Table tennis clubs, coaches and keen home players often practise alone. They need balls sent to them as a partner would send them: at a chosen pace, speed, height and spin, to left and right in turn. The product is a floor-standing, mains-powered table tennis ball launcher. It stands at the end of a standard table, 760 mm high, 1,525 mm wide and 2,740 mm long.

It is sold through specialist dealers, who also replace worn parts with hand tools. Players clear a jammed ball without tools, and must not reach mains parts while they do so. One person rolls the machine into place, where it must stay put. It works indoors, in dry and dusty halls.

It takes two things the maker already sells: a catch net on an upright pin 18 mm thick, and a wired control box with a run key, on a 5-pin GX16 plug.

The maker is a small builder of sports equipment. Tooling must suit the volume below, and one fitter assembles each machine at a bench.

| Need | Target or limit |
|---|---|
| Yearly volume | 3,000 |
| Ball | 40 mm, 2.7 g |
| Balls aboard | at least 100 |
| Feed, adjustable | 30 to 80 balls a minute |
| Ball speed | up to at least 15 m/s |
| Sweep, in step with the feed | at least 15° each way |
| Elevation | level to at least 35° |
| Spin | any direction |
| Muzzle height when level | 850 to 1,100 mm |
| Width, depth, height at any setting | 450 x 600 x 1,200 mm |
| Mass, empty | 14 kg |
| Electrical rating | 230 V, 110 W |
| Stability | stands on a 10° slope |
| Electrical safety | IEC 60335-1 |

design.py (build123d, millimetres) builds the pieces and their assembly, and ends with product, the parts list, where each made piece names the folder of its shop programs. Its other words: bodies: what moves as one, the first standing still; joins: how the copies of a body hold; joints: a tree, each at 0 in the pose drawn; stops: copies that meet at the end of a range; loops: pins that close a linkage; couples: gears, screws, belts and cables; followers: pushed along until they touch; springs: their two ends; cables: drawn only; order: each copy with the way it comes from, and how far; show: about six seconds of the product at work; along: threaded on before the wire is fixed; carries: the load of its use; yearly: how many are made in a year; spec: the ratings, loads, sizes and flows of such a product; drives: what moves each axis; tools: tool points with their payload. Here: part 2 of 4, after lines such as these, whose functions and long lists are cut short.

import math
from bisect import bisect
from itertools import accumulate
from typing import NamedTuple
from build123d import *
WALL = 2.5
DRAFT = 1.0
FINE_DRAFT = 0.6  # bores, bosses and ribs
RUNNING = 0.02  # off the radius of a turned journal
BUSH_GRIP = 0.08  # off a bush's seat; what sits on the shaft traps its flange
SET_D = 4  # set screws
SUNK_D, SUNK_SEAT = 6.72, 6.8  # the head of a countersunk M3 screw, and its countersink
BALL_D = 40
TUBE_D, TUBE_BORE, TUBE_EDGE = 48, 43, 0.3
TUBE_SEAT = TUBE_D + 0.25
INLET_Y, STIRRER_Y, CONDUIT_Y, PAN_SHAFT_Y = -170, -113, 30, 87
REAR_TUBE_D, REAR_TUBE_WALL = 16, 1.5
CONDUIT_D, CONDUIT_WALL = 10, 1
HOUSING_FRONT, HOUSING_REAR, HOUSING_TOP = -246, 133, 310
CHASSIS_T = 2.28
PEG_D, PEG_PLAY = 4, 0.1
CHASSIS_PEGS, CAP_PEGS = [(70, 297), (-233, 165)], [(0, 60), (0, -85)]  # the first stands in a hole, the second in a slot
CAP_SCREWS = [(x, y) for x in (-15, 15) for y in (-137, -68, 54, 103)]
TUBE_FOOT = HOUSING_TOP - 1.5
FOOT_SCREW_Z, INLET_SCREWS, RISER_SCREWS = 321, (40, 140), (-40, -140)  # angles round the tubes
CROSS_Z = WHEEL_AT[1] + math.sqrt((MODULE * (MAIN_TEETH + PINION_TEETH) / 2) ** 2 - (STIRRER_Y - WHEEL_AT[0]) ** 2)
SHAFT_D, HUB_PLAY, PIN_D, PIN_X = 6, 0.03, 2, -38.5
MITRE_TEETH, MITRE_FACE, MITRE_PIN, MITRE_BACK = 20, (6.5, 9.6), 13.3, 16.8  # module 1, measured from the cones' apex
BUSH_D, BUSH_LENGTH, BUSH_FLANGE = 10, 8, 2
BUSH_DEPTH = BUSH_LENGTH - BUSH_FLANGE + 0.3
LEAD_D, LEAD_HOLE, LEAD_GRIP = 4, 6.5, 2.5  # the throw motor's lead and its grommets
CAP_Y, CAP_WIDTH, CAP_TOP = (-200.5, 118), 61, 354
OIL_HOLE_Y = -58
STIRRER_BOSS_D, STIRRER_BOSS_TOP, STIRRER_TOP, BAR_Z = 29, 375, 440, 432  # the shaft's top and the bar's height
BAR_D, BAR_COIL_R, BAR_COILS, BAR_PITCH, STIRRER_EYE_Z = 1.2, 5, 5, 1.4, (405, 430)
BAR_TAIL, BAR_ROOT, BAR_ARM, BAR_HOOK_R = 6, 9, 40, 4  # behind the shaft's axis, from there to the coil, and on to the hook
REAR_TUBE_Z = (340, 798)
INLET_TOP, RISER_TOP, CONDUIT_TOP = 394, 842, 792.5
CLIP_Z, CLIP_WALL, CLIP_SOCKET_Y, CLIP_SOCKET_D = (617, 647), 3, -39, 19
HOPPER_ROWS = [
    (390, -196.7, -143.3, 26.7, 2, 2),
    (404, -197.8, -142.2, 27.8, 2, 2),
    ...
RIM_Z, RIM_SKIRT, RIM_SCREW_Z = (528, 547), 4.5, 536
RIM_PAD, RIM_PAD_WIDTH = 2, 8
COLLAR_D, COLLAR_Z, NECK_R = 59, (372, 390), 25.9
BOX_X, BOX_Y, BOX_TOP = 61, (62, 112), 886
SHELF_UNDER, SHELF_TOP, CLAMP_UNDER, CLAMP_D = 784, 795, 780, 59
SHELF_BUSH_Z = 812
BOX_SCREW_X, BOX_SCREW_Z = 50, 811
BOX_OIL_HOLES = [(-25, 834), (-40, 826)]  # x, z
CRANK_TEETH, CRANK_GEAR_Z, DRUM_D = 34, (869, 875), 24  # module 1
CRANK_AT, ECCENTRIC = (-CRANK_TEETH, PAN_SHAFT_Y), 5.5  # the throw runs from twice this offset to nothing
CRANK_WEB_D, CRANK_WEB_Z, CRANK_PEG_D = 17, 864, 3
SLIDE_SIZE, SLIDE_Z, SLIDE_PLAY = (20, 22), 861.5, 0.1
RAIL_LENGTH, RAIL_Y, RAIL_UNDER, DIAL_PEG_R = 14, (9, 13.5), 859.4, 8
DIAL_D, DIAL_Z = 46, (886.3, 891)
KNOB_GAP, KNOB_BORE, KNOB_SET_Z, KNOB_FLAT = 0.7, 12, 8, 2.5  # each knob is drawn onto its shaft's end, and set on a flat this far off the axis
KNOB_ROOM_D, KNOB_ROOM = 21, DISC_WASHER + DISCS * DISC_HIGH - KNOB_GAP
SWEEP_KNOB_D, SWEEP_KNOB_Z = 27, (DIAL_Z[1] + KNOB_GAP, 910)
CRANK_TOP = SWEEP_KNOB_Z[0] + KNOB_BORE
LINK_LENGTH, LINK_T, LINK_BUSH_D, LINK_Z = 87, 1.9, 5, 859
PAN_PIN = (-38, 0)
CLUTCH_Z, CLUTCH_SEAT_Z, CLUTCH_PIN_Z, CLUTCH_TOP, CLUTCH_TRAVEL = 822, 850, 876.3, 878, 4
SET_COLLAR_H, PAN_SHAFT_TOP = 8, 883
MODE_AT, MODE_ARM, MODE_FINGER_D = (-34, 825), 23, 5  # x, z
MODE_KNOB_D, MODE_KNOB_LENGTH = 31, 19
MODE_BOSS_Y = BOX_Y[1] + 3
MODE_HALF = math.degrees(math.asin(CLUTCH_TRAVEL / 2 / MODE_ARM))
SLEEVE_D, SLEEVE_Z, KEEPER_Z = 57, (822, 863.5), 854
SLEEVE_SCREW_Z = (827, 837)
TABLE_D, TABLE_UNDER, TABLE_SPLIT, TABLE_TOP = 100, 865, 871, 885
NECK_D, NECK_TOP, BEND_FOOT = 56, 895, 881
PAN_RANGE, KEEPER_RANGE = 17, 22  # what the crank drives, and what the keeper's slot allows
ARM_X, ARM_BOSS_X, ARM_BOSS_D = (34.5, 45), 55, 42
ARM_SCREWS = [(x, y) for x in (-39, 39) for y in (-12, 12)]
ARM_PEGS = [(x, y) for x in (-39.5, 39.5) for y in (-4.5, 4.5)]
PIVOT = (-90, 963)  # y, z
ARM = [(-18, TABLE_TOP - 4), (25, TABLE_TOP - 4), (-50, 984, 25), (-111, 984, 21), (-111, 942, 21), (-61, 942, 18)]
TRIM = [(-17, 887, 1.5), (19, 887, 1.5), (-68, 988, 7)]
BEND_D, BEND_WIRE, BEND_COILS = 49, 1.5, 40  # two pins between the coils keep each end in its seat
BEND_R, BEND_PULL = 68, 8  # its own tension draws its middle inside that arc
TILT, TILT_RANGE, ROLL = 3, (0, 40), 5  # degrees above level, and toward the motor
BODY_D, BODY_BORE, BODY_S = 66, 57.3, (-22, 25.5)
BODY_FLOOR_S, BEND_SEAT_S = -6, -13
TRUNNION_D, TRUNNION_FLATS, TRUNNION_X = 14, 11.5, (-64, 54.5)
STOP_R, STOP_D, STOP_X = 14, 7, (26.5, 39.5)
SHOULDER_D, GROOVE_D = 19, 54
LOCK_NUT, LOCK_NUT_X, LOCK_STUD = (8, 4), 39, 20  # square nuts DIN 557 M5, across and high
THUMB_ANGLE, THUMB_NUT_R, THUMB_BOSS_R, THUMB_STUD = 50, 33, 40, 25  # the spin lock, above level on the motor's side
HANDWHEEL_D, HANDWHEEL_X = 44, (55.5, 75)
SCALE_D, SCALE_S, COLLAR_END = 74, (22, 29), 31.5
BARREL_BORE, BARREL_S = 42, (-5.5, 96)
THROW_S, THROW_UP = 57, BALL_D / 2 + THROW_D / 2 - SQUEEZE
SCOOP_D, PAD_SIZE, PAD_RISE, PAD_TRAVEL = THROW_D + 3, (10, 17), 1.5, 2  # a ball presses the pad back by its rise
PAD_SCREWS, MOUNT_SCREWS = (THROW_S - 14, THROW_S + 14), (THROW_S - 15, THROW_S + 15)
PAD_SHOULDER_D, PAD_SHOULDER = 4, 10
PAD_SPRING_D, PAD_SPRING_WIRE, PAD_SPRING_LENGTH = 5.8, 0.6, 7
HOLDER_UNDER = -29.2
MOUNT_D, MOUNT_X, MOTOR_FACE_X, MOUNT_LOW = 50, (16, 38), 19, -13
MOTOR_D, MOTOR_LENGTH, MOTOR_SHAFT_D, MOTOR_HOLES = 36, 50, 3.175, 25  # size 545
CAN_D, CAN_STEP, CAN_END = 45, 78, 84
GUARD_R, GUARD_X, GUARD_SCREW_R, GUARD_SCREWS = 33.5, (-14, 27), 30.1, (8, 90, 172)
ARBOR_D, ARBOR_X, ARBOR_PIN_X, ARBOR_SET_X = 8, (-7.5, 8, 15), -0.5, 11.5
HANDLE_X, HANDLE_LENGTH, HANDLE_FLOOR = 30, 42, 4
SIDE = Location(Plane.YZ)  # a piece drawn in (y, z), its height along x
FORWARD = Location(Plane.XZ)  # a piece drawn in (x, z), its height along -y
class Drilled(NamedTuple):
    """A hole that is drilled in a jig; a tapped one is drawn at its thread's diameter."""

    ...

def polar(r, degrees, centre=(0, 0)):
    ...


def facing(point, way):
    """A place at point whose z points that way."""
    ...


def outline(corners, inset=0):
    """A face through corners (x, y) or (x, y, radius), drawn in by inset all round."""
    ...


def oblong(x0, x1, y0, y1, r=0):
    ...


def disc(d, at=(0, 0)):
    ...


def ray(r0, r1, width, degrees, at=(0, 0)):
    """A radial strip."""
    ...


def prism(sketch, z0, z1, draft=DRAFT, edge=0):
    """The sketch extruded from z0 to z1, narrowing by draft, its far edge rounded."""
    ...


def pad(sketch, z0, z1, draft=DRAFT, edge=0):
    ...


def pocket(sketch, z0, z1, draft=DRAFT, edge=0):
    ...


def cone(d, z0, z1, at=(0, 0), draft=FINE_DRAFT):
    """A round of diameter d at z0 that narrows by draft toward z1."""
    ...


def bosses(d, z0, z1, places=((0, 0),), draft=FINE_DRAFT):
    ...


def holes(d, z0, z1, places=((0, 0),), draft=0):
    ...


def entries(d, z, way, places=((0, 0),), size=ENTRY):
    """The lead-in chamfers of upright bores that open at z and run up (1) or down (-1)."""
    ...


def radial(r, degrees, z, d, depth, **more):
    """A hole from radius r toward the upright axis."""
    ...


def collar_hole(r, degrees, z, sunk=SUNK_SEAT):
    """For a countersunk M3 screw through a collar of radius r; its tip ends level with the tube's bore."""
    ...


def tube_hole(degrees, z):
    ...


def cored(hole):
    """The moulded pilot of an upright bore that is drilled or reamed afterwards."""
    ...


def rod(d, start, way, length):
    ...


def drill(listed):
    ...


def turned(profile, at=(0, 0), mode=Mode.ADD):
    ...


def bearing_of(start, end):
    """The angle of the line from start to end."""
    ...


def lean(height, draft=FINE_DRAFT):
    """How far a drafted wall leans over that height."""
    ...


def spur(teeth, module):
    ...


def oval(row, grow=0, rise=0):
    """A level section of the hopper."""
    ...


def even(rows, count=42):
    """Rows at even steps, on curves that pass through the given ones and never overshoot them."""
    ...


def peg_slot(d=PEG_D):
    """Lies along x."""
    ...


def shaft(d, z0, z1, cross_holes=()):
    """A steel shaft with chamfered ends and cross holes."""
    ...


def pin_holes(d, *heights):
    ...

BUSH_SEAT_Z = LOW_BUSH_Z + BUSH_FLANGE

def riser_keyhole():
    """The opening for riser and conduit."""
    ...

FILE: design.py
def make_top_cap():
    """Slides down the tubes onto the frame's pegs, and carries the bushes of both upright shafts."""
    half, ceiling = CAP_WIDTH / 2, CAP_TOP - WALL
    plan = [(x, y, half) for x, y in ((-half, CAP_Y[0]), (half, CAP_Y[0]), (half, CAP_Y[1]), (-half, CAP_Y[1]))]
    stirrer, rear = (0, STIRRER_Y), (0, PAN_SHAFT_Y)
    with BuildPart() as cap:
        pad(outline(plan), HOUSING_TOP, CAP_TOP, edge=3)
        pad(disc(STIRRER_BOSS_D, stirrer), CAP_TOP - 1, STIRRER_BOSS_TOP, edge=2)
        bosses(22.5, ceiling, CAP_TOP + 6, [rear], DRAFT)
        pocket(outline(plan, WALL), HOUSING_TOP, ceiling, edge=1)
        holes(STIRRER_BOSS_D - 2 * WALL, ceiling, STIRRER_BOSS_TOP - WALL, [stirrer], DRAFT)
        # shaft towers, screw bosses and the pegs' seats
        bosses(15.6, STIRRER_BOSS_TOP - 1, BUSH_SEAT_Z, [stirrer])
        bosses(21.5, ceiling, REAR_TUBE_Z[0] - 3, [rear])
        bosses(15, REAR_TUBE_Z[0] - 3, BUSH_SEAT_Z, [rear])
        holes(BUSH_D - BUSH_GRIP, BUSH_SEAT_Z, BUSH_SEAT_Z + BUSH_DEPTH, [stirrer, rear])
        holes(BUSH_D - BUSH_GRIP, STIRRER_BOSS_TOP, STIRRER_BOSS_TOP - BUSH_FLANGE - BUSH_DEPTH, [stirrer])
        holes(BUSH_D - 0.4, STIRRER_BOSS_TOP, BUSH_SEAT_Z, [stirrer, rear], FINE_DRAFT)
        holes(14.4, STIRRER_BOSS_TOP, STIRRER_BOSS_TOP - BUSH_FLANGE, [stirrer])
        holes(REAR_TUBE_D + 0.5, CAP_TOP + 6, REAR_TUBE_Z[0], [rear], FINE_DRAFT)
        bosses(9.4, ceiling, HOUSING_TOP, CAP_SCREWS)
        holes(4, HOUSING_TOP, ceiling - 1.5, CAP_SCREWS, FINE_DRAFT)
        bosses(10.4, ceiling, HOUSING_TOP, CAP_PEGS)
        holes(PEG_D + PEG_PLAY, HOUSING_TOP, ceiling - 1.5, CAP_PEGS[:1], FINE_DRAFT)
        pocket(Pos(*CAP_PEGS[1]) * Rot(0, 0, 90) * peg_slot(), HOUSING_TOP, ceiling - 1.5, FINE_DRAFT)
        holes(TUBE_SEAT, CAP_TOP, ceiling, [(0, INLET_Y)])
        pocket(riser_keyhole(), CAP_TOP, ceiling, 0)
        holes(5, CAP_TOP, ceiling, [(0, OIL_HOLE_Y)])
        entries(TUBE_SEAT, ceiling, 1, [(0, INLET_Y), (0, 0)])
        entries(REAR_TUBE_D + 0.5, CAP_TOP + 6, -1, [rear])
        entries(BUSH_D, BUSH_SEAT_Z, 1, [stirrer, rear], 0.4)
        entries(BUSH_D, STIRRER_BOSS_TOP - BUSH_FLANGE, -1, [stirrer], 0.4)
    return cap.part


def tube(d, bore, length):
    with BuildPart() as part:
        with BuildSketch():
            Circle(d / 2)
            Circle(bore / 2, mode=Mode.SUBTRACT)
        extrude(amount=length)
    return part.part


def column_tube(d, bore, length, cross_holes=()):
    """Both ends are chamfered inside and out."""
    with BuildPart() as part:
        add(tube(d, bore, length))
        chamfer(part.edges().filter_by(GeomType.CIRCLE), TUBE_EDGE)
        if cross_holes:
            drill(cross_holes)
    return part.part


COLLAR_SCREW_Z, CLAMP_SCREW_Z, CLAMP_SCREWS = sum(COLLAR_Z) / 2, (CLAMP_UNDER + SHELF_TOP) / 2, (-90, 0)
RISER_HOLES = [tube_hole(angle, z - TUBE_FOOT) for angles, heights in ((RISER_SCREWS, [FOOT_SCREW_Z]), (CLAMP_SCREWS, [CLAMP_SCREW_Z]), ([-90], SLEEVE_SCREW_Z)) for angle in angles for z in heights]
INLET_HOLES = [*(tube_hole(angle, FOOT_SCREW_Z - TUBE_FOOT) for angle in INLET_SCREWS), tube_hole(-90, COLLAR_SCREW_Z - TUBE_FOOT)]


def make_riser():
    """Its tapped holes set the height and the heading of shelf and pan sleeve, and bear the machine when it is lifted."""
    return column_tube(TUBE_D, TUBE_BORE, RISER_TOP - TUBE_FOOT, RISER_HOLES)


def make_inlet_tube():
    return column_tube(TUBE_D, TUBE_BORE, INLET_TOP - TUBE_FOOT, INLET_HOLES)


def make_rear_tube():
    return column_tube(REAR_TUBE_D, REAR_TUBE_D - 2 * REAR_TUBE_WALL, REAR_TUBE_Z[1] - REAR_TUBE_Z[0])


def make_conduit():
    return column_tube(CONDUIT_D, CONDUIT_D - 2 * CONDUIT_WALL, CONDUIT_TOP - HOUSING_TOP)


CLIP_HEIGHT = CLIP_Z[1] - CLIP_Z[0]
CLIP_HOLES = [Drilled((0, CLIP_SOCKET_Y + CLIP_SOCKET_D / 2, CLIP_HEIGHT / 2), (0, 1, 0), 4, 9, True)]


def make_net_clip(drilled=True):
    """Holds riser and conduit together; the catch net's pin drops into its open socket."""
    middle, rings = CLIP_HEIGHT / 2, ((TUBE_SEAT, 0), (CONDUIT_D + 0.1, CONDUIT_Y), (CLIP_SOCKET_D, CLIP_SOCKET_Y))
    with BuildPart() as clip:
        for end in (0, CLIP_HEIGHT):
            for d, y in rings:
                bosses(d + 2 * CLIP_WALL + 0.4, middle, end, [(0, y)], DRAFT)
            pad(oblong(-7, 7, -TUBE_D / 2 - 7, -TUBE_D / 2), middle, end)
        for end in (0, CLIP_HEIGHT):
            for d, y in rings:
                holes(d + 2 * lean(middle), end, middle, [(0, y)], FINE_DRAFT)
            pocket(oblong(-3, 3, 0, CONDUIT_Y), end, middle)
            pocket(oblong(-6.5, 6.5, CLIP_SOCKET_Y - 15, CLIP_SOCKET_Y), end, middle)
        if drilled:
            drill(CLIP_HOLES)
    return clip.part


SHAFT_FOOT = CROSS_Z + MITRE_FACE[0] + 0.5
STIRRER_PLAY = 0.3  # between the washer and the pin over it
STIRRER_PIN_Z = STIRRER_BOSS_TOP + 1.6 + STIRRER_PLAY + PIN_D / 2
STIRRER_HOLES = [*pin_holes(SHAFT_D, CROSS_Z + MITRE_PIN, STIRRER_PIN_Z), Drilled((0, SHAFT_D / 2, BAR_Z), (0, -1, 0), BAR_D + 0.1, SHAFT_D + 2), Drilled((0, 0, STIRRER_TOP), (0, 0, -1), 3, STIRRER_TOP - BAR_Z + 3, True)]
PAN_SHAFT_HOLES = pin_holes(SHAFT_D, CROSS_Z + MITRE_PIN, CLUTCH_PIN_Z)


def make_stirrer_shaft():
    return shaft(SHAFT_D, SHAFT_FOOT, STIRRER_TOP, STIRRER_HOLES)


def make_pan_shaft():
    """Runs up the rear tube; its top turns in the case's roof in silicone PTFE grease."""
    return shaft(SHAFT_D, SHAFT_FOOT, PAN_SHAFT_TOP, PAN_SHAFT_HOLES)


def make_stirrer_bar():
    """An arm of spring wire that sweeps through the balls which bridge the hopper's outlet."""
    with BuildPart() as bar:
        with BuildLine() as path:
            tail = Line((0, BAR_TAIL), (0, -BAR_ROOT))
            coil = Rot(0, 0, 180) * Edge.make_helix(BAR_PITCH, BAR_COILS * BAR_PITCH, BAR_COIL_R, (-BAR_COIL_R, BAR_ROOT, 0))
            add(coil)
            arm = Line(coil @ 1, coil @ 1 + tail % 1 * BAR_ARM)
            TangentArc(arm @ 1, arm @ 1 + Vector(0, 0, 2 * BAR_HOOK_R), tangent=arm % 1)
        with BuildSketch(Plane(tail @ 0, z_dir=tail % 0)):
            Circle(BAR_D / 2)
        sweep(path=path.line)
    return bar.part


HOPPER_TOP, HOPPER_MIDDLE = HOPPER_ROWS[-1][0], (HOPPER_ROWS[-1][1] + HOPPER_ROWS[-1][2]) / 2
RIM_SCREWS = [((side * HOPPER_ROWS[-1][3], HOPPER_MIDDLE, RIM_SCREW_Z), (side, 0, 0)) for side in (-1, 1)] + [((0, y, RIM_SCREW_Z), (0, side, 0)) for y, side in zip(HOPPER_ROWS[-1][1:3], (-1, 1))]
HOPPER_HOLES = [Drilled(tuple(Vector(at) + Vector(way) * RIM_PAD), tuple(-Vector(way)), 2.4, 7) for at, way in RIM_SCREWS] + [Drilled((0, INLET_Y - NECK_R, COLLAR_SCREW_Z), (0, 1, 0), 3.4, 5)]
RIM_SEAT, RIM_NUT_SEAT = RIM_SKIRT + 0.2, WALL - 0.2  # from the hopper's wall to the rim's face at the screws, and to the nuts' flats
RIM_HOLES = [Drilled(tuple(Vector(at) + Vector(way) * RIM_SEAT), tuple(-Vector(way)), 2.4, 6, sunk=4.5) for at, way in RIM_SCREWS]
COLLAR_HOLES = [collar_hole(COLLAR_D / 2 - 0.1, -90, COLLAR_SCREW_Z)]


def at_rim_screws(shape):
    """The shape at each screw, its x pointing out of the hopper's wall."""
    return [Location(Plane((*at[:2], 0), x_dir=way, z_dir=(0, 0, 1))) * shape for at, way in RIM_SCREWS]


def rim_pads(foot, play=0, draft=0):
    """Where the hopper's edge is thick for the rim's screws."""
    half = RIM_PAD_WIDTH / 2 + 2 * play
    return at_rim_screws(prism(oblong(-1.5, RIM_PAD + play, -half, half), foot, HOPPER_TOP, draft))


def make_hopper(drilled=True):
    """A bowl of 5.4 litres that a hundred balls fill to the brim, its floor falling from the front to the neck."""
    run_on = lambda end, before: [a + (a - b) * 45 / abs(end[0] - before[0]) for a, b in zip(end, before)]
    rows = even([run_on(*HOPPER_ROWS[:2]), *HOPPER_ROWS, run_on(*HOPPER_ROWS[:-3:-1])])
    room = []
    for k, row in enumerate(rows):
        a, b = rows[max(k - 1, 0)], rows[min(k + 1, len(rows) - 1)]
        slope = math.atan2(b[0] - a[0], (a[1] - b[1] + b[2] - a[2] + 2 * (b[3] - a[3])) / 4)
        room.append(oval(row, -WALL * math.sin(slope), WALL * math.cos(slope)))
    inlet, stirrer, foot, bore, seat = (0, INLET_Y), (0, STIRRER_Y), COLLAR_Z[0], TUBE_BORE / 2, TUBE_SEAT / 2
    with BuildPart() as hopper:
        loft([Face(oval(row)) for row in rows])
        split(bisect_by=Plane.XY.offset(HOPPER_ROWS[0][0]))
        split(bisect_by=Plane.XY.offset(HOPPER_TOP), keep=Keep.BOTTOM)
        loft([Face(section) for section in room], mode=Mode.SUBTRACT)
        # the socket on the inlet tube, and the stirrer's eye
        turned([(seat + lean(INLET_TOP - foot), foot), (NECK_R, foot), (NECK_R + 0.3, INLET_TOP + 9), (bore, INLET_TOP + 1.5), (bore, INLET_TOP), (seat, INLET_TOP)], inlet)
        holes(SHAFT_D + 3, *STIRRER_EYE_Z, [stirrer])
        entries(TUBE_SEAT + 2 * lean(INLET_TOP - foot), foot, 1, [inlet], 0.5)
        add(rim_pads(RIM_Z[0] + 3))
        add(at_rim_screws(prism(oblong(-6, -RIM_NUT_SEAT, -3.5, 3.5), HOPPER_TOP, RIM_SCREW_Z - 3.5, FINE_DRAFT)), mode=Mode.SUBTRACT)
        if drilled:
            drill(HOPPER_HOLES)
    return hopper.part


def make_hopper_rim(drilled=True):
    top = HOPPER_ROWS[-1]
    low, high = (z - HOPPER_TOP for z in RIM_Z)
    band = lambda *sections: Solid.make_loft([oval(top, grow, rise) for grow, rise in sections], ruled=True)
    with BuildPart() as rim:
        add(band((RIM_SKIRT + 0.5, low), (RIM_SKIRT, high - RIM_SKIRT)))
        add(Solid.make_loft([oval(top, *polar(RIM_SKIRT, angle, (0, high - RIM_SKIRT * math.sin(math.radians(80))))) if angle else oval(top, RIM_SKIRT, high - RIM_SKIRT) for angle in (0, 20, 40, 60, 80)]))
        add(band((-WALL - 3.1, high + 1), (-WALL - 3.5, -5)), mode=Mode.SUBTRACT)
        add(band((0.45, low - 1), (0.1, 0)) - band((-WALL - 1.5, -4), (-WALL - 1.3, 1)), mode=Mode.SUBTRACT)
        add(rim_pads(RIM_Z[0], 0.27, FINE_DRAFT), mode=Mode.SUBTRACT)
        if drilled:
            drill(RIM_HOLES)
    return rim.part


def make_neck_collar(drilled=True):
    low, high = COLLAR_Z
    with BuildPart() as collar:
        turned([(NECK_R + 0.2, low), (COLLAR_D / 2 - 0.2, low, 0.8), (COLLAR_D / 2, high, 0.8), (NECK_R + 0.4, high)])
        if drilled:
            drill(COLLAR_HOLES)
    return collar.part


# ---------------------------------------------------------------- oscillator

BOX = [(x, y, 3) for x, y in ((-BOX_X, BOX_Y[0]), (BOX_X, BOX_Y[0]), (BOX_X, BOX_Y[1]), (-BOX_X, BOX_Y[1]))]
BOX_LEAN = lean(BOX_SCREW_Z - SHELF_TOP)
BOX_SCREWS = [((x, y - side * BOX_LEAN, BOX_SCREW_Z), (0, side, 0)) for x in (-BOX_SCREW_X, BOX_SCREW_X) for y, side in zip(BOX_Y, (-1, 1))]
CLAMP_HOLES = [collar_hole(CLAMP_D / 2 - 0.1, angle, CLAMP_SCREW_Z) for angle in CLAMP_SCREWS]
SHELF_HOLES = CLAMP_HOLES + [Drilled(tuple(Vector(at) - Vector(way) * WALL), tuple(-Vector(way)), 1.8, 7) for at, way in BOX_SCREWS]


def make_shelf(drilled=True):
    """Is screwed to the riser and carries the oscillator box."""
    neck, floor, rear = 25, SHELF_UNDER + 3, (0, PAN_SHAFT_Y)
    plan = [(-neck, 0), (neck, 0), (neck, BOX_Y[0], 6), *BOX[1:], BOX[0], (-neck, BOX_Y[0], 6)]
    with BuildPart() as shelf:
        pad(outline(plan), SHELF_TOP, SHELF_UNDER)
        bosses(CLAMP_D, SHELF_TOP, CLAMP_UNDER, draft=DRAFT)
        pocket(outline(BOX, WALL), SHELF_TOP, floor)
        for side in (-1, 1):
            pocket(outline([(side * 1.2, 38, 1), (side * 8, 38), (side * 8, 27, 1), (side * 16, 23), (side * 22.5, 15.5, 0.8), (side * 22.5, BOX_Y[0] - 1, 1), (side * 1.2, BOX_Y[0] - 1, 1)]), SHELF_TOP, floor)
        for side in (-1, 1):
            pad(oblong(side * 22.6, side * (neck - 0.1), 44, BOX_Y[0] - 0.5), SHELF_TOP, SHELF_TOP + 4)
        turned([(10.6, SHELF_UNDER), (16, SHELF_UNDER), (15.8, SHELF_UNDER + 1.2), (10.8, SHELF_UNDER + 1.2)], rear, Mode.SUBTRACT)
        holes(8, SHELF_UNDER, floor, [CRANK_AT])
        holes(TUBE_SEAT + 2 * lean(SHELF_TOP - CLAMP_UNDER), CLAMP_UNDER, SHELF_TOP, draft=FINE_DRAFT)
        holes(CONDUIT_D + 0.35, CLAMP_UNDER, CONDUIT_TOP, [(0, CONDUIT_Y)], FINE_DRAFT)
        holes(LEAD_HOLE, CONDUIT_TOP, SHELF_TOP, [(0, CONDUIT_Y)])
        pocket(oblong(-3, 3, 20, CONDUIT_Y), CLAMP_UNDER, CONDUIT_TOP)
        # socket for the rear tube, bush seat and screw lugs
        bosses(21.5, floor, REAR_TUBE_Z[1] + 3, [rear])
        bosses(15, REAR_TUBE_Z[1] + 3, SHELF_BUSH_Z - BUSH_FLANGE, [rear])
        holes(REAR_TUBE_D + 0.4, SHELF_UNDER, REAR_TUBE_Z[1], [rear], FINE_DRAFT)
        holes(BUSH_D - BUSH_GRIP, SHELF_BUSH_Z, SHELF_BUSH_Z - BUSH_FLANGE - BUSH_DEPTH, [rear])
        holes(REAR_TUBE_D - 2 * REAR_TUBE_WALL, REAR_TUBE_Z[1], SHELF_BUSH_Z - BUSH_FLANGE - BUSH_DEPTH, [rear], 30)  # leads the pan shaft into its bush
        entries(TUBE_SEAT + 2 * lean(SHELF_TOP - CLAMP_UNDER), CLAMP_UNDER, 1, size=1)
        entries(CONDUIT_D + 0.3, SHELF_UNDER, 1, [(0, CONDUIT_Y)])
        entries(REAR_TUBE_D + 0.4, SHELF_UNDER, 1, [rear], 1)
        entries(BUSH_D, SHELF_BUSH_Z - BUSH_FLANGE, -1, [rear], 0.4)
        for (x, y, _), (_, side, _) in BOX_SCREWS:
            face = y + side * (BOX_LEAN - WALL + lean(SHELF_TOP - floor) - 0.05)
            pad(oblong(x - 5, x + 5, face, face - side * 4.6), floor, BOX_SCREW_Z + 5, FINE_DRAFT)
            pocket(oblong(x - 3.5, x + 3.5, face, face - side * 2.4), SHELF_UNDER, SHELF_TOP - WALL)
        if drilled:
            drill(SHELF_HOLES)
    return shelf.part


LINK_SPAN = math.dist(CRANK_AT, PAN_PIN)
CRANK_PHASE = bearing_of(CRANK_AT, PAN_PIN) + math.degrees(math.acos((LINK_SPAN**2 + (2 * ECCENTRIC) ** 2 - LINK_LENGTH**2) / (4 * ECCENTRIC * LINK_SPAN)))  # the head looks straight ahead
MODE_PEG_R, MODE_PEG_D = 11, 4
MODE_WALL_Y = BOX_Y[1] - WALL - lean(MODE_AT[1] + 7 - SHELF_TOP)


def case_openings():
    """What the side cores form in the front and rear walls."""
    front = [FORWARD * prism(oblong(-53, -19, LINK_Z - 7, LINK_Z + 1.5, 1.5), 1 - BOX_Y[0], -BOX_Y[0] - 5, 0)]
    front += [rod(4, (x, BOX_Y[0] - 1, z), (0, 1, 0), 5) for x, z in BOX_OIL_HOLES]
    ends = [polar(MODE_PEG_R, 180 + side * MODE_HALF, MODE_AT) for side in (-1, 1)]
    stop_slot = oblong(ends[0][0] - 2.7, ends[0][0] + 2.7, ends[1][1] - MODE_PEG_D / 2, ends[0][1] + MODE_PEG_D / 2, 1)
    rear = [rod(SHAFT_D + 0.2, (MODE_AT[0], MODE_BOSS_Y, MODE_AT[1]), (0, -1, 0), 8), FORWARD * prism(stop_slot, -BOX_Y[1] - 1, 5 - BOX_Y[1], 0)]
    for at, way in BOX_SCREWS:
        (front if way[1] < 0 else rear).append(rod(2.5, Vector(at) + Vector(way), -Vector(way), 5))
    return front, rear


def make_oscillator_case():
    ceiling, rear = BOX_TOP - WALL, (0, PAN_SHAFT_Y)
    with BuildPart() as case:
        pad(outline(BOX), SHELF_TOP, BOX_TOP, FINE_DRAFT, edge=1.5)
        add(facing((MODE_AT[0], BOX_Y[1] - 1, MODE_AT[1]), (0, 1, 0)) * cone(12.5, 0, MODE_BOSS_Y - BOX_Y[1] + 1, draft=2))
        pocket(outline([(x, y, 4) for x, y, _ in BOX], WALL), SHELF_TOP, ceiling, FINE_DRAFT)
        # bearings of crank drum and pan shaft
        bosses(DRUM_D + 6, ceiling, CRANK_GEAR_Z[1] + 0.2, [CRANK_AT])
        holes(DRUM_D + 0.45, CRANK_GEAR_Z[1], BOX_TOP, [CRANK_AT], FINE_DRAFT)
        bosses(10.5, ceiling, CLUTCH_TOP + 0.2, [rear])
        holes(SHAFT_D + 0.2, CLUTCH_TOP, ceiling, [rear])
        entries(SHAFT_D + 0.2, CLUTCH_TOP + 0.2, 1, [rear])
        pocket(ray(DIAL_D / 2 + 1, DIAL_D / 2 + 6, 1, CRANK_PHASE, CRANK_AT), BOX_TOP, BOX_TOP - 0.4, 0)  # timing mark
        for openings in case_openings():
            add(openings, mode=Mode.SUBTRACT)
    return case.part


CLUTCH_HOLES = [Drilled((0, 0, CLUTCH_TOP), (0, 0, -1), SHAFT_D + 0.1, CLUTCH_TOP - CLUTCH_SEAT_Z + 3)]


def make_clutch_gear(drilled=True):
    """A spring lifts its slotted hub onto the pan shaft's cross pin."""
    low, high = CRANK_GEAR_Z
    with BuildPart() as gear:
        pad(spur(CRANK_TEETH, 1), low, high, 0)
        turned([(6.5, high), (13, high), (12.8, low + 3), (6.7, low + 3)], mode=Mode.SUBTRACT)
        bosses(12.6, high, CLUTCH_TOP)
        bosses(12.6, low, CLUTCH_SEAT_Z + 3, draft=-FINE_DRAFT)
        turned([(0, CLUTCH_Z), (17, CLUTCH_Z), (17, CLUTCH_Z + WALL), (8.5, CLUTCH_Z + WALL), (8.2, CLUTCH_SEAT_Z + 3), (0, CLUTCH_SEAT_Z + 3)])
        holes(13, CLUTCH_Z, CLUTCH_SEAT_Z, draft=FINE_DRAFT)
        cored(CLUTCH_HOLES[0])
        pocket(oblong(-1.2, 1.2, -7, 7), CLUTCH_TOP, CLUTCH_PIN_Z - PIN_D / 2, 0)
        if drilled:
            drill(CLUTCH_HOLES)
    return gear.part


SPRING_D, SPRING_WIRE = 10, 0.6
SPRING_LENGTH = CLUTCH_SEAT_Z - SHELF_BUSH_Z - SET_COLLAR_H


def make_clutch_spring():
    return tube(SPRING_D, SPRING_D - 2 * SPRING_WIRE, SPRING_LENGTH)


MODE_SHAFT, MODE_SHAFT_D = MODE_BOSS_Y + KNOB_GAP + KNOB_BORE - MODE_WALL_Y, SHAFT_D + 0.1
FLAT_LENGTH = 7
MODE_HOLES = [Drilled((0, 0, -MODE_SHAFT), (0, 0, 1), 3, 9, True)]


def make_mode_lever(drilled=True):
    """Its finger presses the clutch gear's flange."""
    with BuildPart() as lever:
        pad(outline([(-MODE_PEG_R - 4, -4, 3.5), (0, -7, 20), (MODE_ARM + 3.5, -3.5, 3), (MODE_ARM + 3.5, 3.5, 3), (0, 7, 20), (-MODE_PEG_R - 4, 4, 3.5)]), 0, 3.5)
        bosses(MODE_SHAFT_D, 0, -MODE_SHAFT)
        pocket(oblong(-4, 4, -5, -KNOB_FLAT), -MODE_SHAFT, FLAT_LENGTH - MODE_SHAFT, FINE_DRAFT)
        bosses(MODE_PEG_D, 0, -2.8, [(-MODE_PEG_R, 0)], 0)
        bosses(MODE_FINGER_D + 0.1, 3.5, 15, [(MODE_ARM, 0)])
        if drilled:
            drill(MODE_HOLES)
    return lever.part


def knob_holes(d, length):
    """For the set screw, and for the screw that draws the knob onto its shaft's end and so loads the disc springs."""
    return [radial(d / 2, -90, KNOB_SET_Z, SET_D, d / 2, tapped=True), Drilled((0, 0, length), (0, 0, -1), 3.4, length - KNOB_BORE + 2, sunk=SUNK_SEAT)]


SWEEP_KNOB_LENGTH = SWEEP_KNOB_Z[1] - SWEEP_KNOB_Z[0]
MODE_KNOB_HOLES, SWEEP_KNOB_HOLES = knob_holes(MODE_KNOB_D, MODE_KNOB_LENGTH), knob_holes(SWEEP_KNOB_D, SWEEP_KNOB_LENGTH)
KNOB_FLUTES, FLUTE_D, FLUTE_DEPTH, FLUTE_FOOT = 6, 6.35, 1, 6


def flute_places(d):
    return [polar(d / 2 + FLUTE_D / 2 - FLUTE_DEPTH, k * 360 / KNOB_FLUTES) for k in range(KNOB_FLUTES)]


def metal_knob(d, length, screw_holes, fluted):
    with BuildPart() as knob:
        turned([(0, 0), (d / 2 - 0.4, 0), (d / 2, 0.4), (d / 2, length - 1), (d / 2 - 1, length), (0, length)])
        holes(KNOB_ROOM_D, 0, KNOB_ROOM)
        holes(SHAFT_D, 0, KNOB_BORE)
        if fluted:
            holes(FLUTE_D, length, FLUTE_FOOT, flute_places(d))
        drill(screw_holes)
    return knob.part


def make_mode_knob():
    return metal_knob(MODE_KNOB_D, MODE_KNOB_LENGTH, MODE_KNOB_HOLES, False)


def make_sweep_knob():
    return metal_knob(SWEEP_KNOB_D, SWEEP_KNOB_LENGTH, SWEEP_KNOB_HOLES, True)


DRUM_HOLES = [Drilled((0, 0, DIAL_Z[0]), (0, 0, -1), SHAFT_D + HUB_PLAY, 21)]


def slide_grooves():
    """What the side core forms in the drum's rails."""
    reach, floor = RAIL_LENGTH / 2 + 0.5, SLIDE_SIZE[1] / 2 + SLIDE_PLAY
    return [prism(oblong(-reach, reach, side * (RAIL_Y[0] - 1), side * floor), SLIDE_Z - SLIDE_PLAY, SLIDE_Z + CHASSIS_T + SLIDE_PLAY, 0) for side in (-1, 1)]


def make_crank_drum(drilled=True):
    """Turns in the case's roof, in silicone PTFE grease."""
    (low, high), web = CRANK_GEAR_Z, CRANK_GEAR_Z[0] + WALL
    with BuildPart() as drum:
        pad(Rot(0, 0, -CRANK_PHASE - 180 / CRANK_TEETH) * spur(CRANK_TEETH, 1), low, high, 0)
        pad(disc(DRUM_D + 0.2), high, DIAL_Z[0], FINE_DRAFT, edge=0.6)
        holes(DRUM_D - 4, DIAL_Z[0], web, draft=FINE_DRAFT)
        turned([(DRUM_D / 2 + 0.2, web), (13.9, web), (14, high), (DRUM_D / 2 + 0.1, high)], mode=Mode.SUBTRACT)
        bosses(10.5, web, DIAL_Z[0])
        pad(ray(3.5, DRUM_D / 2 - 1.5, 7, 180), web, DIAL_Z[0], FINE_DRAFT)
        holes(4.15, DIAL_Z[0], web, [(-DIAL_PEG_R, 0)], FINE_DRAFT)
        for side in (-1, 1):
            pad(oblong(-RAIL_LENGTH / 2, RAIL_LENGTH / 2, side * RAIL_Y[0], side * RAIL_Y[1], 0.8), low, RAIL_UNDER, FINE_DRAFT)
        add(slide_grooves(), mode=Mode.SUBTRACT)
        cored(DRUM_HOLES[0])
        if drilled:
            drill(DRUM_HOLES)
    return drum.part


CRANK_HOLES = [Drilled((ECCENTRIC, 0, CRANK_WEB_Z), (0, 0, 1), CRANK_PEG_D, CRANK_GEAR_Z[0] - CRANK_WEB_Z + 2), Drilled((0, 0, CRANK_TOP), (0, 0, -1), 3, 9, True)]


def make_crank():
    """Turned in the drum by the sweep knob, its peg moves the slide in or out.."""
    r, web, top = SHAFT_D / 2 - RUNNING, CRANK_WEB_D / 2, CRANK_GEAR_Z[0]
    with BuildPart() as crank:
        turned([(0, CRANK_WEB_Z), (web, CRANK_WEB_Z), (web, top), (r, top), (r, CRANK_TOP - 0.4), (r - 0.4, CRANK_TOP), (0, CRANK_TOP)])
        pocket(oblong(-4, 4, -5, -KNOB_FLAT), CRANK_TOP, CRANK_TOP - FLAT_LENGTH, 0)
        drill(CRANK_HOLES)
    return crank.part


SLIDE_HOLES = [Drilled((ECCENTRIC, 0, CHASSIS_T), (0, 0, -1), 3, CHASSIS_T + 5, True)]


def make_crank_slide(drilled=True):
    """Carries the link's pin along one radius of the drum, so that the sweep's width changes and its timing doesn't.."""
    (long, wide), r = SLIDE_SIZE, CRANK_PEG_D / 2 + SLIDE_PLAY
    with BuildPart() as slide:
        pad(oblong(-long / 2, long / 2, -wide / 2, wide / 2, 2), 0, CHASSIS_T, 0)
        pocket(oblong(-r, r, -ECCENTRIC - r - 0.3, ECCENTRIC + r + 0.3, r), 0, CHASSIS_T, 0)
        if drilled:
            drill(SLIDE_HOLES)
    return slide.part


def make_sweep_dial():
    """Turns with the drum and carries it; its rim runs on the case's roof in silicone PTFE grease."""
    low, high = DIAL_Z
    with BuildPart() as dial:
        pad(disc(DIAL_D), low, high, edge=1)
        turned([(12.5, low), (DIAL_D / 2 - 2, low), (DIAL_D / 2 - 2.1, high - 2), (12.6, high - 2)], mode=Mode.SUBTRACT)
        bosses(4, low, low - 3, [(-DIAL_PEG_R, 0)], 0)  # keys it to the drum
        holes(SHAFT_D + 0.2, low, high)
        for k in range(7):  # read at the knob's set screw: full sweep to none
            pocket(ray(15, 20, 1, -90 - 30 * k), high, high - 0.4, 0)
        pocket(ray(18, 21.5, 1, 0), high, high - 0.4, 0)  # timing mark
    return dial.part


def make_link():
    with BuildPart() as link:
        with BuildSketch():
            SlotCenterPoint((LINK_LENGTH / 2, 0), (0, 0), 10)
            with Locations((0, 0), (LINK_LENGTH, 0)):
                Circle(LINK_BUSH_D / 2 + 0.1, mode=Mode.SUBTRACT)
        extrude(amount=LINK_T)
    return link.part


LINK_ROOM, LINK_FLANGE, LINK_FLANGE_D, LINK_BORE = 2.3, 1.2, 8, 3.2


def make_link_bush():
    r, flange, bore = LINK_BUSH_D / 2 - RUNNING, LINK_FLANGE_D / 2, LINK_BORE / 2
    with BuildPart() as bush:
        turned([(bore, 0), (r, 0), (r, -LINK_ROOM), (flange, -LINK_ROOM), (flange, -LINK_ROOM - LINK_FLANGE), (bore, -LINK_ROOM - LINK_FLANGE)])
    return bush.part


# ---------------------------------------------------------------- pan joint and yoke

KEEPER_Y, KEEPER_LENGTH = -38, 10
KEEPER_SEAT = -TUBE_BORE / 2 - KEEPER_LENGTH
SLEEVE_HOLES = [collar_hole(SLEEVE_D / 2 - lean(KEEPER_Z - z), -90, z, SUNK_SEAT + 1) for z in SLEEVE_SCREW_Z]
SPIGOT_FOOT = RISER_TOP + 1.8


def keeper_well():
    """What the side pin forms: room for the keeper's head, and the seat of its insert."""
    seat = KEEPER_SEAT - KEEPER_Y
    return facing((0, KEEPER_Y, KEEPER_Z), (0, 1, 0)) * (cone(9.5, 0, seat, draft=2) + cone(6, seat, -KEEPER_Y - TUBE_BORE / 2, draft=0))


def make_pan_sleeve(drilled=True):
    """Stands on the riser's end and is screwed to it; the pan plate's spigot turns, greased, in its upper half."""
    (low, high), r, bore, ledge = SLEEVE_Z, SLEEVE_D / 2, TUBE_SEAT / 2, SPIGOT_FOOT - 0.4
    with BuildPart() as sleeve:
        turned([(bore + lean(RISER_TOP - low), low), (r - lean(KEEPER_Z - low), low, 1), (r, KEEPER_Z), (r - lean(high - KEEPER_Z), high), (bore + lean(high - ledge), high), (bore, ledge), (TUBE_BORE / 2 + 0.2, ledge), (TUBE_BORE / 2 + 0.2, RISER_TOP), (bore, RISER_TOP)])
        entries(2 * (bore + lean(RISER_TOP - low)), low, 1)
        add(rod(13, (0, KEEPER_Y, KEEPER_Z), (0, 1, 0), 12))
        add(keeper_well(), mode=Mode.SUBTRACT)
        if drilled:
            drill(SLEEVE_HOLES)
    return sleeve.part


def make_thrust_washer():
    return tube(SLEEVE_D, TUBE_D + 1, TABLE_UNDER - SLEEVE_Z[1])


ARM_SCREW_SEAT = TABLE_UNDER + 3.5


def keeper_slot():
    """Where the keeper screw runs in the spigot; the crank turns the pan back 5 degrees short of its ends."""
    half = TUBE_D / 2 * math.sin(math.radians(KEEPER_RANGE)) + 2.5
    return FORWARD * prism(oblong(-half, half, KEEPER_Z - 2.7, KEEPER_Z + 2.7, 1), 18, TUBE_D / 2 + 1, 0)

def make_pan_plate():
    r, bore, spigot, floor = TABLE_D / 2, TUBE_BORE / 2, TUBE_SEAT / 2 + 0.05, TABLE_UNDER + 3
    with BuildPart() as plate:
        turned([(bore + 0.2, SPIGOT_FOOT), (spigot - 0.6, SPIGOT_FOOT), (spigot - 0.22, SPIGOT_FOOT + 1), (spigot, TABLE_UNDER), (r, TABLE_UNDER), (r - 0.1, TABLE_SPLIT), (r - WALL, TABLE_SPLIT), (r - WALL - 0.1, floor), (TUBE_D / 2, floor), (TUBE_D / 2 - 0.15, BEND_FOOT), (bore + 0.2, BEND_FOOT), (bore, TABLE_UNDER)])
        bosses(11.5, floor, TABLE_SPLIT, ARM_SCREWS, 0)
        holes(7.4, TABLE_UNDER, ARM_SCREW_SEAT, ARM_SCREWS, DRAFT)
        holes(3.8, TABLE_UNDER, TABLE_SPLIT, ARM_SCREWS)
        for end in (LINK_Z, TABLE_SPLIT):
            bosses(8.4, TABLE_UNDER, end, [PAN_PIN])
        holes(4, LINK_Z, TABLE_SPLIT, [PAN_PIN])
        add(keeper_slot(), mode=Mode.SUBTRACT)
    return plate.part


BEND_TURN = math.radians(90 - TILT)
BEND_LEG = BEND_R * math.tan(BEND_TURN / 2)
BEND_RISE = PIVOT[1] + PIVOT[0] * math.tan(math.radians(TILT)) - BEND_FOOT - BEND_LEG
BEND_RUN = -PIVOT[0] / math.cos(math.radians(TILT)) + BEND_SEAT_S - BEND_LEG
BEND_PITCH = (BEND_RISE + BEND_R * BEND_TURN + BEND_RUN - BEND_WIRE) / BEND_COILS
BEND_PIN_D, BEND_PIN_R = 1.5, 22  # the pins' tips stay outside the duct
NECK_HOLES = [radial(NECK_D / 2, angle, BEND_FOOT + BEND_WIRE / 2 + coils * BEND_PITCH, BEND_PIN_D, 6) for angle, coils in ((90, 2.75), (-90, 2.25))]


def make_pan_cover(drilled=True):
    """The table on which the arms stand; its neck seats the coiled bend."""
    r, neck, bore, ceiling = TABLE_D / 2, NECK_D / 2, TUBE_D / 2 + 0.15, TABLE_TOP - WALL
    with BuildPart() as cover:
        turned([(r, TABLE_SPLIT), (r - 0.25, TABLE_TOP, 0.6), (neck, TABLE_TOP), (neck - 0.2, NECK_TOP, 1), (bore + 0.2, NECK_TOP), (bore, TABLE_SPLIT + 5), (bore + WALL, TABLE_SPLIT + 5), (bore + WALL + 0.1, ceiling), (r - WALL - 0.25, ceiling), (r - WALL, TABLE_SPLIT)])
        bosses(8, ceiling, TABLE_SPLIT, ARM_SCREWS)
        holes(4.1, TABLE_SPLIT, TABLE_TOP, ARM_SCREWS, FINE_DRAFT)
        add([prism(disc(PEG_D - 1, at), TABLE_TOP, TABLE_TOP + 3, FINE_DRAFT, 0.8) for at in ARM_PEGS])
        entries(2 * bore + 0.4, NECK_TOP, -1, size=1)
        if drilled:
            drill(NECK_HOLES)
    return cover.part


STOP_RIB = 2
STOP_GAP = math.degrees(math.asin((STOP_D + STOP_RIB) / 2 / STOP_R))
TRIM_PEG_D, TRIM_PEGS = 3, [(0, 894), (-33, 935)]  # the first stands in a hole, the second in a slot
ARM_TRUSS = [(-31, 902), (-2, 916), (-44, 920), (-18, 938), (-57, 939), (-34, 960)]


def arm_pilots():
    """What the side core forms in an arm's foot, for the screws and the table's pegs."""
    return [rod(d, (y, TABLE_TOP, x), (0, 1, 0), depth) for d, depth, places in ((2.8, 9.3, ARM_SCREWS), (PEG_D - 1 + PEG_PLAY, 3.5, ARM_PEGS)) for x, y in places if x > 0]


def make_lock_arm():
    """A yoke arm, open toward the bend; two ribs in its boss are the tilt's stops, and the lock knob clamps that boss on the trunnion's shoulder."""
    inner, outer = ARM_X
    with BuildPart() as arm:
        pad(outline(ARM), inner, outer, edge=1.5)
        pad(disc(ARM_BOSS_D - 1.2, PIVOT), outer - 3, ARM_BOSS_X, edge=1)
        pocket(oblong(-40, 40, TABLE_TOP - 10, TABLE_TOP), inner, outer, 0)
        pocket((outline(ARM, WALL) & oblong(-200, 40, TABLE_TOP + WALL, PIVOT[1] + 40)).face(), inner, outer - WALL)
        holes(ARM_BOSS_D - 2 * WALL - 1.2, outer - WALL, ARM_BOSS_X - 3, [PIVOT], DRAFT)
        bosses(19.6, ARM_BOSS_X - 3, inner, [PIVOT])
        holes(TRUNNION_D + 0.2 + 2 * lean(ARM_BOSS_X - inner), inner, ARM_BOSS_X, [PIVOT], FINE_DRAFT)
        entries(TRUNNION_D + 0.2 + 2 * lean(ARM_BOSS_X - inner), inner, 1, [PIVOT], 0.4)
        for angle in (-90 - TILT_RANGE[0] + STOP_GAP, -90 - TILT_RANGE[1] - STOP_GAP):
            pad(ray(9, 19.5, STOP_RIB + 0.2, angle, PIVOT), ARM_BOSS_X - 3, inner + 0.5, FINE_DRAFT)
        for y in {y for _, y in ARM_SCREWS}:
            pad((oblong(y - 3.4, y + 3.4, TABLE_TOP + 1, TABLE_TOP + 11.5) & outline(ARM, 1)).face(), outer - 1, inner + 1)
        for a, b in zip(ARM_TRUSS, ARM_TRUSS[1:]):
            pad(ray(0, math.dist(a, b), 1.6, bearing_of(a, b), a), outer - 1, inner + 1)
        holes(TRIM_PEG_D + PEG_PLAY, outer, outer - WALL, TRIM_PEGS[:1])
        pocket(Pos(*TRIM_PEGS[1]) * Rot(0, 0, bearing_of(*TRIM_PEGS)) * peg_slot(TRIM_PEG_D), outer, outer - WALL, 0)
        add(arm_pilots(), mode=Mode.SUBTRACT)
    return arm.part


def make_handwheel_arm():
    with BuildPart() as arm:
        add(mirror(make_lock_arm(), Plane.XY, mode=Mode.PRIVATE))
        pocket(ray(ARM_BOSS_D / 2 - 1.4, ARM_BOSS_D / 2, 1.2, 90, PIVOT), -ARM_BOSS_X, -ARM_X[1] - 2)  # the elevation's index
    return arm.part


def make_lock_arm_trim():
    with BuildPart() as trim:
        pad(outline(TRIM), ARM_X[1], ARM_X[1] + 2, 15, edge=0.7)
        bosses(TRIM_PEG_D, ARM_X[1], ARM_X[1] - WALL, TRIM_PEGS, 0)
    return trim.part


def make_handwheel_arm_trim():
    with BuildPart() as trim:
        add(mirror(make_lock_arm_trim(), Plane.XY, mode=Mode.PRIVATE))
    return trim.part


# ---------------------------------------------------------------- head

ROLL_KEEPER_R = GROOVE_D / 2 + 8.4  # the seat of the roll keeper's head; its tip ends 0.4 off the groove's floor
KEEPER_HOLE, THUMB_HOLE = radial(ROLL_KEEPER_R, -90, 0, 5, 7.5), radial(THUMB_BOSS_R, THUMB_ANGLE, 0, 5.4, 14)
SOCKET_HOLES = [radial(BODY_D / 2, angle, BEND_SEAT_S - BEND_WIRE / 2 - coils * BEND_PITCH, BEND_PIN_D, 11) for angle, coils in ((90, 1.25), (-90, 1.75))]
BODY_HOLES = [KEEPER_HOLE, THUMB_HOLE, *SOCKET_HOLES]


def body_openings():
    """What the side cores form: the holes for the handwheel's screw and the lock knob's stud, and the hollows of the stop pegs."""
    wheel_side, lock_side = TRUNNION_X
    hollows = [rod(3, (side * STOP_X[1], -STOP_R, 0), (-side, 0, 0), 11.5) for side in (-1, 1)]
    return [rod(7, (wheel_side, 0, 0), (1, 0, 0), -wheel_side - BODY_D / 2), hollows[0]], [rod(5.4, (lock_side, 0, 0), (-1, 0, 0), lock_side - GROOVE_D / 2), hollows[1]]


def make_tilt_body(drilled=True):
    """Hangs in the yoke on two trunnions; the roll collar turns in its front, the bend sits in its back."""
    (back, front), r, bore, socket = BODY_S, BODY_D / 2, BODY_BORE / 2, TUBE_D / 2 + 0.2
    with BuildPart() as body:
        turned([(r, 0), (r - lean(front), front), (bore + lean(front), front), (bore - lean(BODY_FLOOR_S), BODY_FLOOR_S), (socket - 2.1, BODY_FLOOR_S), (socket - 1.9, BEND_SEAT_S), (socket, BEND_SEAT_S), (socket + 0.1, back), (socket + 1.9, back), (socket + 2.1, BODY_FLOOR_S - 3), (r - 2.7, BODY_FLOOR_S - 3), (r - 2.5, back), (r - lean(back), back, 1.5)])
        room = cone(BODY_BORE + 1, front, BODY_FLOOR_S, draft=0)
        for x in TRUNNION_X:
            way = (math.copysign(1, x), 0, 0)
            add(rod(SHOULDER_D, (0, 0, 0), way, ARM_X[0]) & cone(2 * ARM_X[0] + 9, -12, 12, draft=0) - cone(BODY_D - 2, -13, 13, draft=0))
            add(rod(TRUNNION_D, Vector(way) * ARM_X[0], way, abs(x) - ARM_X[0]))
            add(rod(STOP_D, (way[0] * STOP_X[0], -STOP_R, 0), way, STOP_X[1] - STOP_X[0]) - room)
        entries(BODY_BORE + 2 * lean(front), front, -1)
        entries(2 * socket + 0.2, back, 1, size=0.8)
        add(rod(12, (0, 2.5 - r, 0), (0, -1, 0), ROLL_KEEPER_R - r + 2.5))  # the roll keeper's boss
        # the spin lock's boss, and a tapered slot for each lock's nut, which wedges in it and bears on solid nylon
        (across, high), half = LOCK_NUT, 7
        for end in (-half, half):
            pad(ray(r - 2.2, THUMB_BOSS_R, 2 * half, THUMB_ANGLE), 0, end, edge=1)
        for slot in (ray(start, start + high, across - 0.1, angle) for start, angle in ((THUMB_NUT_R, THUMB_ANGLE), (LOCK_NUT_X, 0))):
            pocket(slot, across / 2, -half - 1, -FINE_DRAFT)
        pocket(ray(r - 0.9, r + 1, 1.2, 90), front, SCALE_S[0] - 8)  # the spin scale's index
        for side in (-1, 1):  # flats for the handwheel
            pocket(oblong(TRUNNION_X[0], -HANDWHEEL_X[0], -10, 10), side * TRUNNION_FLATS / 2, side * TRUNNION_D, 0)
        for openings in body_openings():
            add(openings, mode=Mode.SUBTRACT)
        if drilled:
            drill(BODY_HOLES)
    return body.part


HANDWHEEL_LENGTH, HANDWHEEL_WEB = HANDWHEEL_X[1] - HANDWHEEL_X[0], -TRUNNION_X[0] - HANDWHEEL_X[0]
FACE_D, FACE_T = 37, 1.5


def make_handwheel():
    top, web = HANDWHEEL_LENGTH, HANDWHEEL_WEB
    with BuildPart() as wheel:
        pad(disc(HANDWHEEL_D), 0, top, edge=1)
        holes(8, top, 0, [polar(HANDWHEEL_D / 2 + 3, 22.5 * (k + 0.5)) for k in range(16)], DRAFT)
        turned([(9.5, 0), (18.6, 0), (18.3, top - 4), (9.8, top - 4)], mode=Mode.SUBTRACT)
        pocket((disc(TRUNNION_D + 0.2) & oblong(-TRUNNION_FLATS / 2 - 0.1, TRUNNION_FLATS / 2 + 0.1, -10, 10)).face(), 0, web, FINE_DRAFT)
        holes(6.6, web, web + 3)
        holes(14, top, web + 3, draft=DRAFT)
        holes(FACE_D + 0.1, top, top - FACE_T)
    return wheel.part


def make_handwheel_face():
    """Bears the elevation scale; it is stuck on, and peels off the handwheel's screw."""
    with BuildPart() as face:
        pad(disc(FACE_D), 0, FACE_T, 0)
        for k in range(11):
            pocket(ray(13, 17, 1, -10 + 20 * k), FACE_T, FACE_T - 0.3, 0)
    return face.part


ROLL_SCREW_S, ROLL_SCREWS = 14, (0, -90)
ROLL_HOLES = [collar_hole(BODY_BORE / 2, angle, ROLL_SCREW_S, SUNK_SEAT + 1.8) for angle in ROLL_SCREWS]
GROOVE_S = 2.7


def make_roll_collar(drilled=True):
    """Carries the barrel and the spin scale; spin lock and keeper run in its groove."""
    back, (skirt, face), bore, r = BARREL_S[0], SCALE_S, TUBE_D / 2 + 0.18, SCALE_D / 2
    spigot = lambda s: BODY_BORE / 2 - 0.15 + math.copysign(lean(s), s)
    with BuildPart() as collar:
        turned([(bore + lean(ROLL_SCREW_S - back), back), (spigot(back) - 0.4, back), (spigot(back), back + 0.6), (spigot(-GROOVE_S), -GROOVE_S), (GROOVE_D / 2, -GROOVE_S), (GROOVE_D / 2, GROOVE_S), (spigot(GROOVE_S), GROOVE_S), (spigot(face - 3), face - 3), (r - 3.1, face - 3), (r - 3, skirt), (r, skirt), (r - 0.2, face, 1), (30, face), (29.8, COLLAR_END, 0.8), (bore + lean(COLLAR_END - ROLL_SCREW_S), COLLAR_END), (bore, ROLL_SCREW_S)])
        entries(2 * (bore + lean(COLLAR_END - ROLL_SCREW_S)), COLLAR_END, -1)
        for k in range(8):
            pocket(ray(r - 0.7, r + 1, 1.2, 45 * k), face, skirt + 1)
        if drilled:
            drill(ROLL_HOLES)
    return collar.part


BARREL_HOLES = [tube_hole(angle, s) for angle, places in zip(ROLL_SCREWS, (MOUNT_SCREWS, PAD_SCREWS)) for s in (ROLL_SCREW_S, *places)]
SLOT_CORNER, PAD_PLAY = 2.5, 0.2


def pad_outline(play=0):
    half, long = PAD_SIZE[0] / 2 + play, PAD_SIZE[1] / 2 + play
    return oblong(-half, half, THROW_S - long, THROW_S + long, SLOT_CORNER + play)


def make_barrel():
    with BuildPart() as barrel:
        with Locations((0, 0, BARREL_S[0])):
            add(tube(TUBE_D, BARREL_BORE, BARREL_S[1] - BARREL_S[0]))
        add(rod(SCOOP_D, (-TUBE_D / 2, THROW_UP, THROW_S), (1, 0, 0), TUBE_D), mode=Mode.SUBTRACT)
        add(FORWARD * prism(pad_outline(PAD_PLAY), 0, TUBE_D, 0), mode=Mode.SUBTRACT)
        drill(BARREL_HOLES)
    return barrel.part


PAD_UNDER, HOLDER_PARTING = -25.5, HOLDER_UNDER + 1
PAD_HEADS = -TUBE_D / 2 - PAD_SHOULDER  # the shoulder screws' heads bear the springs, and end the holder's travel


def make_pad_holder():
    """Slides on two shoulder screws; their springs press it against the barrel."""
    screws = [(0, -s) for s in PAD_SCREWS]
    with BuildPart() as holder:
        plan = oblong(-7.5, 7.5, -PAD_SCREWS[1] - 6, -PAD_SCREWS[0] + 6, 5)
        pad(plan, HOLDER_PARTING, -22)
        pad(plan, HOLDER_PARTING, HOLDER_UNDER, 30)
        bosses(9.5, HOLDER_UNDER, PAD_HEADS + PAD_TRAVEL, screws, DRAFT)
        add(rod(TUBE_D, (0, 0, 0), (0, -1, 0), 100), mode=Mode.SUBTRACT)
        pocket(Rot(0, 0, 180) * pad_outline(0.1), -22, PAD_UNDER, 0)
        holes(PAD_SHOULDER_D + 0.2, -22, PAD_HEADS, screws)
        holes(PAD_SPRING_D + 0.5, PAD_HEADS + PAD_TRAVEL, PAD_HEADS + PAD_SPRING_LENGTH, screws, FINE_DRAFT)
    return holder.part


def make_friction_pad():
    """The ball rolls over it while the wheel drives its top."""
    top, rear = PAD_RISE - BALL_D / 2, PAD_SIZE[1] / 2 - THROW_S
    with BuildPart() as rubber:
        pad(Rot(0, 0, 180) * pad_outline(), PAD_UNDER, top, 0)
        add(SIDE * prism(outline([(rear - 6, top), (rear + 1, top), (rear + 1, top - 3.2)]), -10, 10, 0), mode=Mode.SUBTRACT)
    return rubber.part


def make_pad_spring():
    """The pair holds the nip at 14 to 23 N, whatever the ball's size and the rubber's wear.."""
    return tube(PAD_SPRING_D, PAD_SPRING_D - 2 * PAD_SPRING_WIRE, PAD_SPRING_LENGTH)


THROW_AT = (-THROW_S, THROW_UP)
GUARD_BOSSES = [polar(GUARD_SCREW_R, angle, THROW_AT) for angle in GUARD_SCREWS]
GUARD_LOW = THROW_UP - 1
MOUNT_SEAT_X, CAN_SCREW_X = 33.2, 34.2
MOTOR_SCREWS = [polar(MOTOR_HOLES / 2, angle, THROW_AT) for angle in (0, 180)]
MOUNT_HOLES = [Drilled((-THROW_S, MOUNT_LOW, HANDLE_X), (0, 1, 0), 4.2, HANDLE_FLOOR + 3), Drilled((MOUNT_D / 2 - THROW_S, THROW_UP, CAN_SCREW_X), (-1, 0, 0), 1.7, 4)]


def hood(r):
    """The half round over the wheel."""
    return outline([(-THROW_S - r, GUARD_LOW), (-THROW_S + r, GUARD_LOW), (-THROW_S + r, THROW_UP + r, r), (-THROW_S - r, THROW_UP + r, r)])


def make_motor_mount(drilled=True):
    """A saddle on the barrel's side, with a cup for the motor and a flange for the guard."""
    (inner, outer), r, split = MOUNT_X, MOUNT_D / 2, GUARD_X[1]
    side = [(-THROW_S - r, MOUNT_LOW, 3), (-THROW_S + r, MOUNT_LOW, 3), (-THROW_S + r, THROW_UP + r, r), (-THROW_S - r, THROW_UP + r, r)]
    screws = [(-s, 0) for s in MOUNT_SCREWS]
    with BuildPart() as mount:
        pad(outline(side), split, outer, FINE_DRAFT, edge=1)
        pad(outline(side), split, inner, FINE_DRAFT)
        pad(hood(GUARD_R), split, split + 3, 0)
        room = prism(oblong(-THROW_S - r + WALL, -THROW_S + r - WALL, MOUNT_LOW + HANDLE_FLOOR, THROW_UP - 13, 1), inner, outer - WALL, FINE_DRAFT)
        add(room - cone(MOUNT_D, outer, inner, THROW_AT), mode=Mode.SUBTRACT)
        bosses(10, outer - 1, inner, screws)
        holes(CAN_D + 0.3 + 2 * lean(outer - MOTOR_FACE_X), outer, MOTOR_FACE_X, [THROW_AT], FINE_DRAFT)
        add(rod(TUBE_D, (0, 0, 0), (-1, 0, 0), 100), mode=Mode.SUBTRACT)
        holes(3.4, inner, outer, screws + MOTOR_SCREWS)
        holes(6.4, outer, MOUNT_SEAT_X, screws, DRAFT)
        holes(13.1, inner, MOTOR_FACE_X, [THROW_AT])
        holes(2.4, split, split + 3, GUARD_BOSSES)
        if drilled:
            drill(MOUNT_HOLES)
    return mount.part


LEAD_X, LEAD_ANGLE = 72, -40
CAN_HOLES = [Drilled((CAN_D / 2, 0, CAN_SCREW_X), (-1, 0, 0), 1.7, 6), Drilled((*polar(CAN_D / 2 - lean(LEAD_X - MOTOR_FACE_X), LEAD_ANGLE), LEAD_X), (*polar(-1, LEAD_ANGLE), 0), LEAD_HOLE, 5)]


def make_motor_can(drilled=True):
    with BuildPart() as can:
        pad(disc(CAN_D), MOTOR_FACE_X, CAN_STEP, FINE_DRAFT, edge=0.5)
        pad(disc(CAN_D - 2.8), CAN_STEP, CAN_END, edge=2.5)
        pocket(disc(CAN_D - 4), MOTOR_FACE_X, CAN_STEP - 1.2, FINE_DRAFT)
        pocket(disc(MOTOR_D), CAN_STEP - 1.2, CAN_END - 2, edge=0.5)
        pad(oblong(MOTOR_D / 2 + 0.2, CAN_D / 2 - 0.9, -3, 3), CAN_STEP - 1.2, MOTOR_FACE_X, FINE_DRAFT)  # for its screw
        pocket(oblong(-6, 6, -11.5, -8.5, 1.4), CAN_END, CAN_END - 2, 0)
        pocket(oblong(-1.5, 1.5, 6, 14, 1.4), CAN_END, CAN_END - 2, 0)
        holes(4, CAN_END, CAN_END - 2, [(-9, 0), (9, 0)])
        if drilled:
            drill(CAN_HOLES)
    return can.part


GUARD_PILOT_X, GUARD_DRAFT = GUARD_X[1] - 8, 0.8


def make_wheel_guard():
    closed, mouth = GUARD_X
    with BuildPart() as guard:
        pad(hood(GUARD_R), mouth, closed, GUARD_DRAFT, edge=1)
        pocket((hood(GUARD_R - 1.8) + oblong(-THROW_S - GUARD_R + 1.8, -THROW_S + GUARD_R - 1.8, GUARD_LOW - 3, GUARD_LOW)).face(), mouth, closed + 1.8, GUARD_DRAFT)
        bosses(5.4, closed + 1, mouth, GUARD_BOSSES)
        holes(1.8, mouth, GUARD_PILOT_X, GUARD_BOSSES, FINE_DRAFT)
        holes(3.2, closed, GUARD_PILOT_X, GUARD_BOSSES, FINE_DRAFT)
    return guard.part


ARBOR_COLLAR_D, ARBOR_BORE = 14, 12.5
ARBOR_HOLES = [*pin_holes(ARBOR_D, ARBOR_PIN_X), Drilled((ARBOR_COLLAR_D / 2, 0, ARBOR_SET_X), (-1, 0, 0), 3, ARBOR_COLLAR_D + 2.5, True)]


def make_wheel_arbor():
    """Is set on the motor's shaft."""
    tip, shoulder, end = ARBOR_X
    r, collar = ARBOR_D / 2 - RUNNING, ARBOR_COLLAR_D / 2
    with BuildPart() as arbor:
        turned([(1.5, tip), (r - 0.4, tip), (r, tip + 0.4), (r, shoulder), (collar, shoulder), (collar, end), (1.5, end)])
        holes(3.2, end, end - ARBOR_BORE)
        drill(ARBOR_HOLES)
    return arbor.part
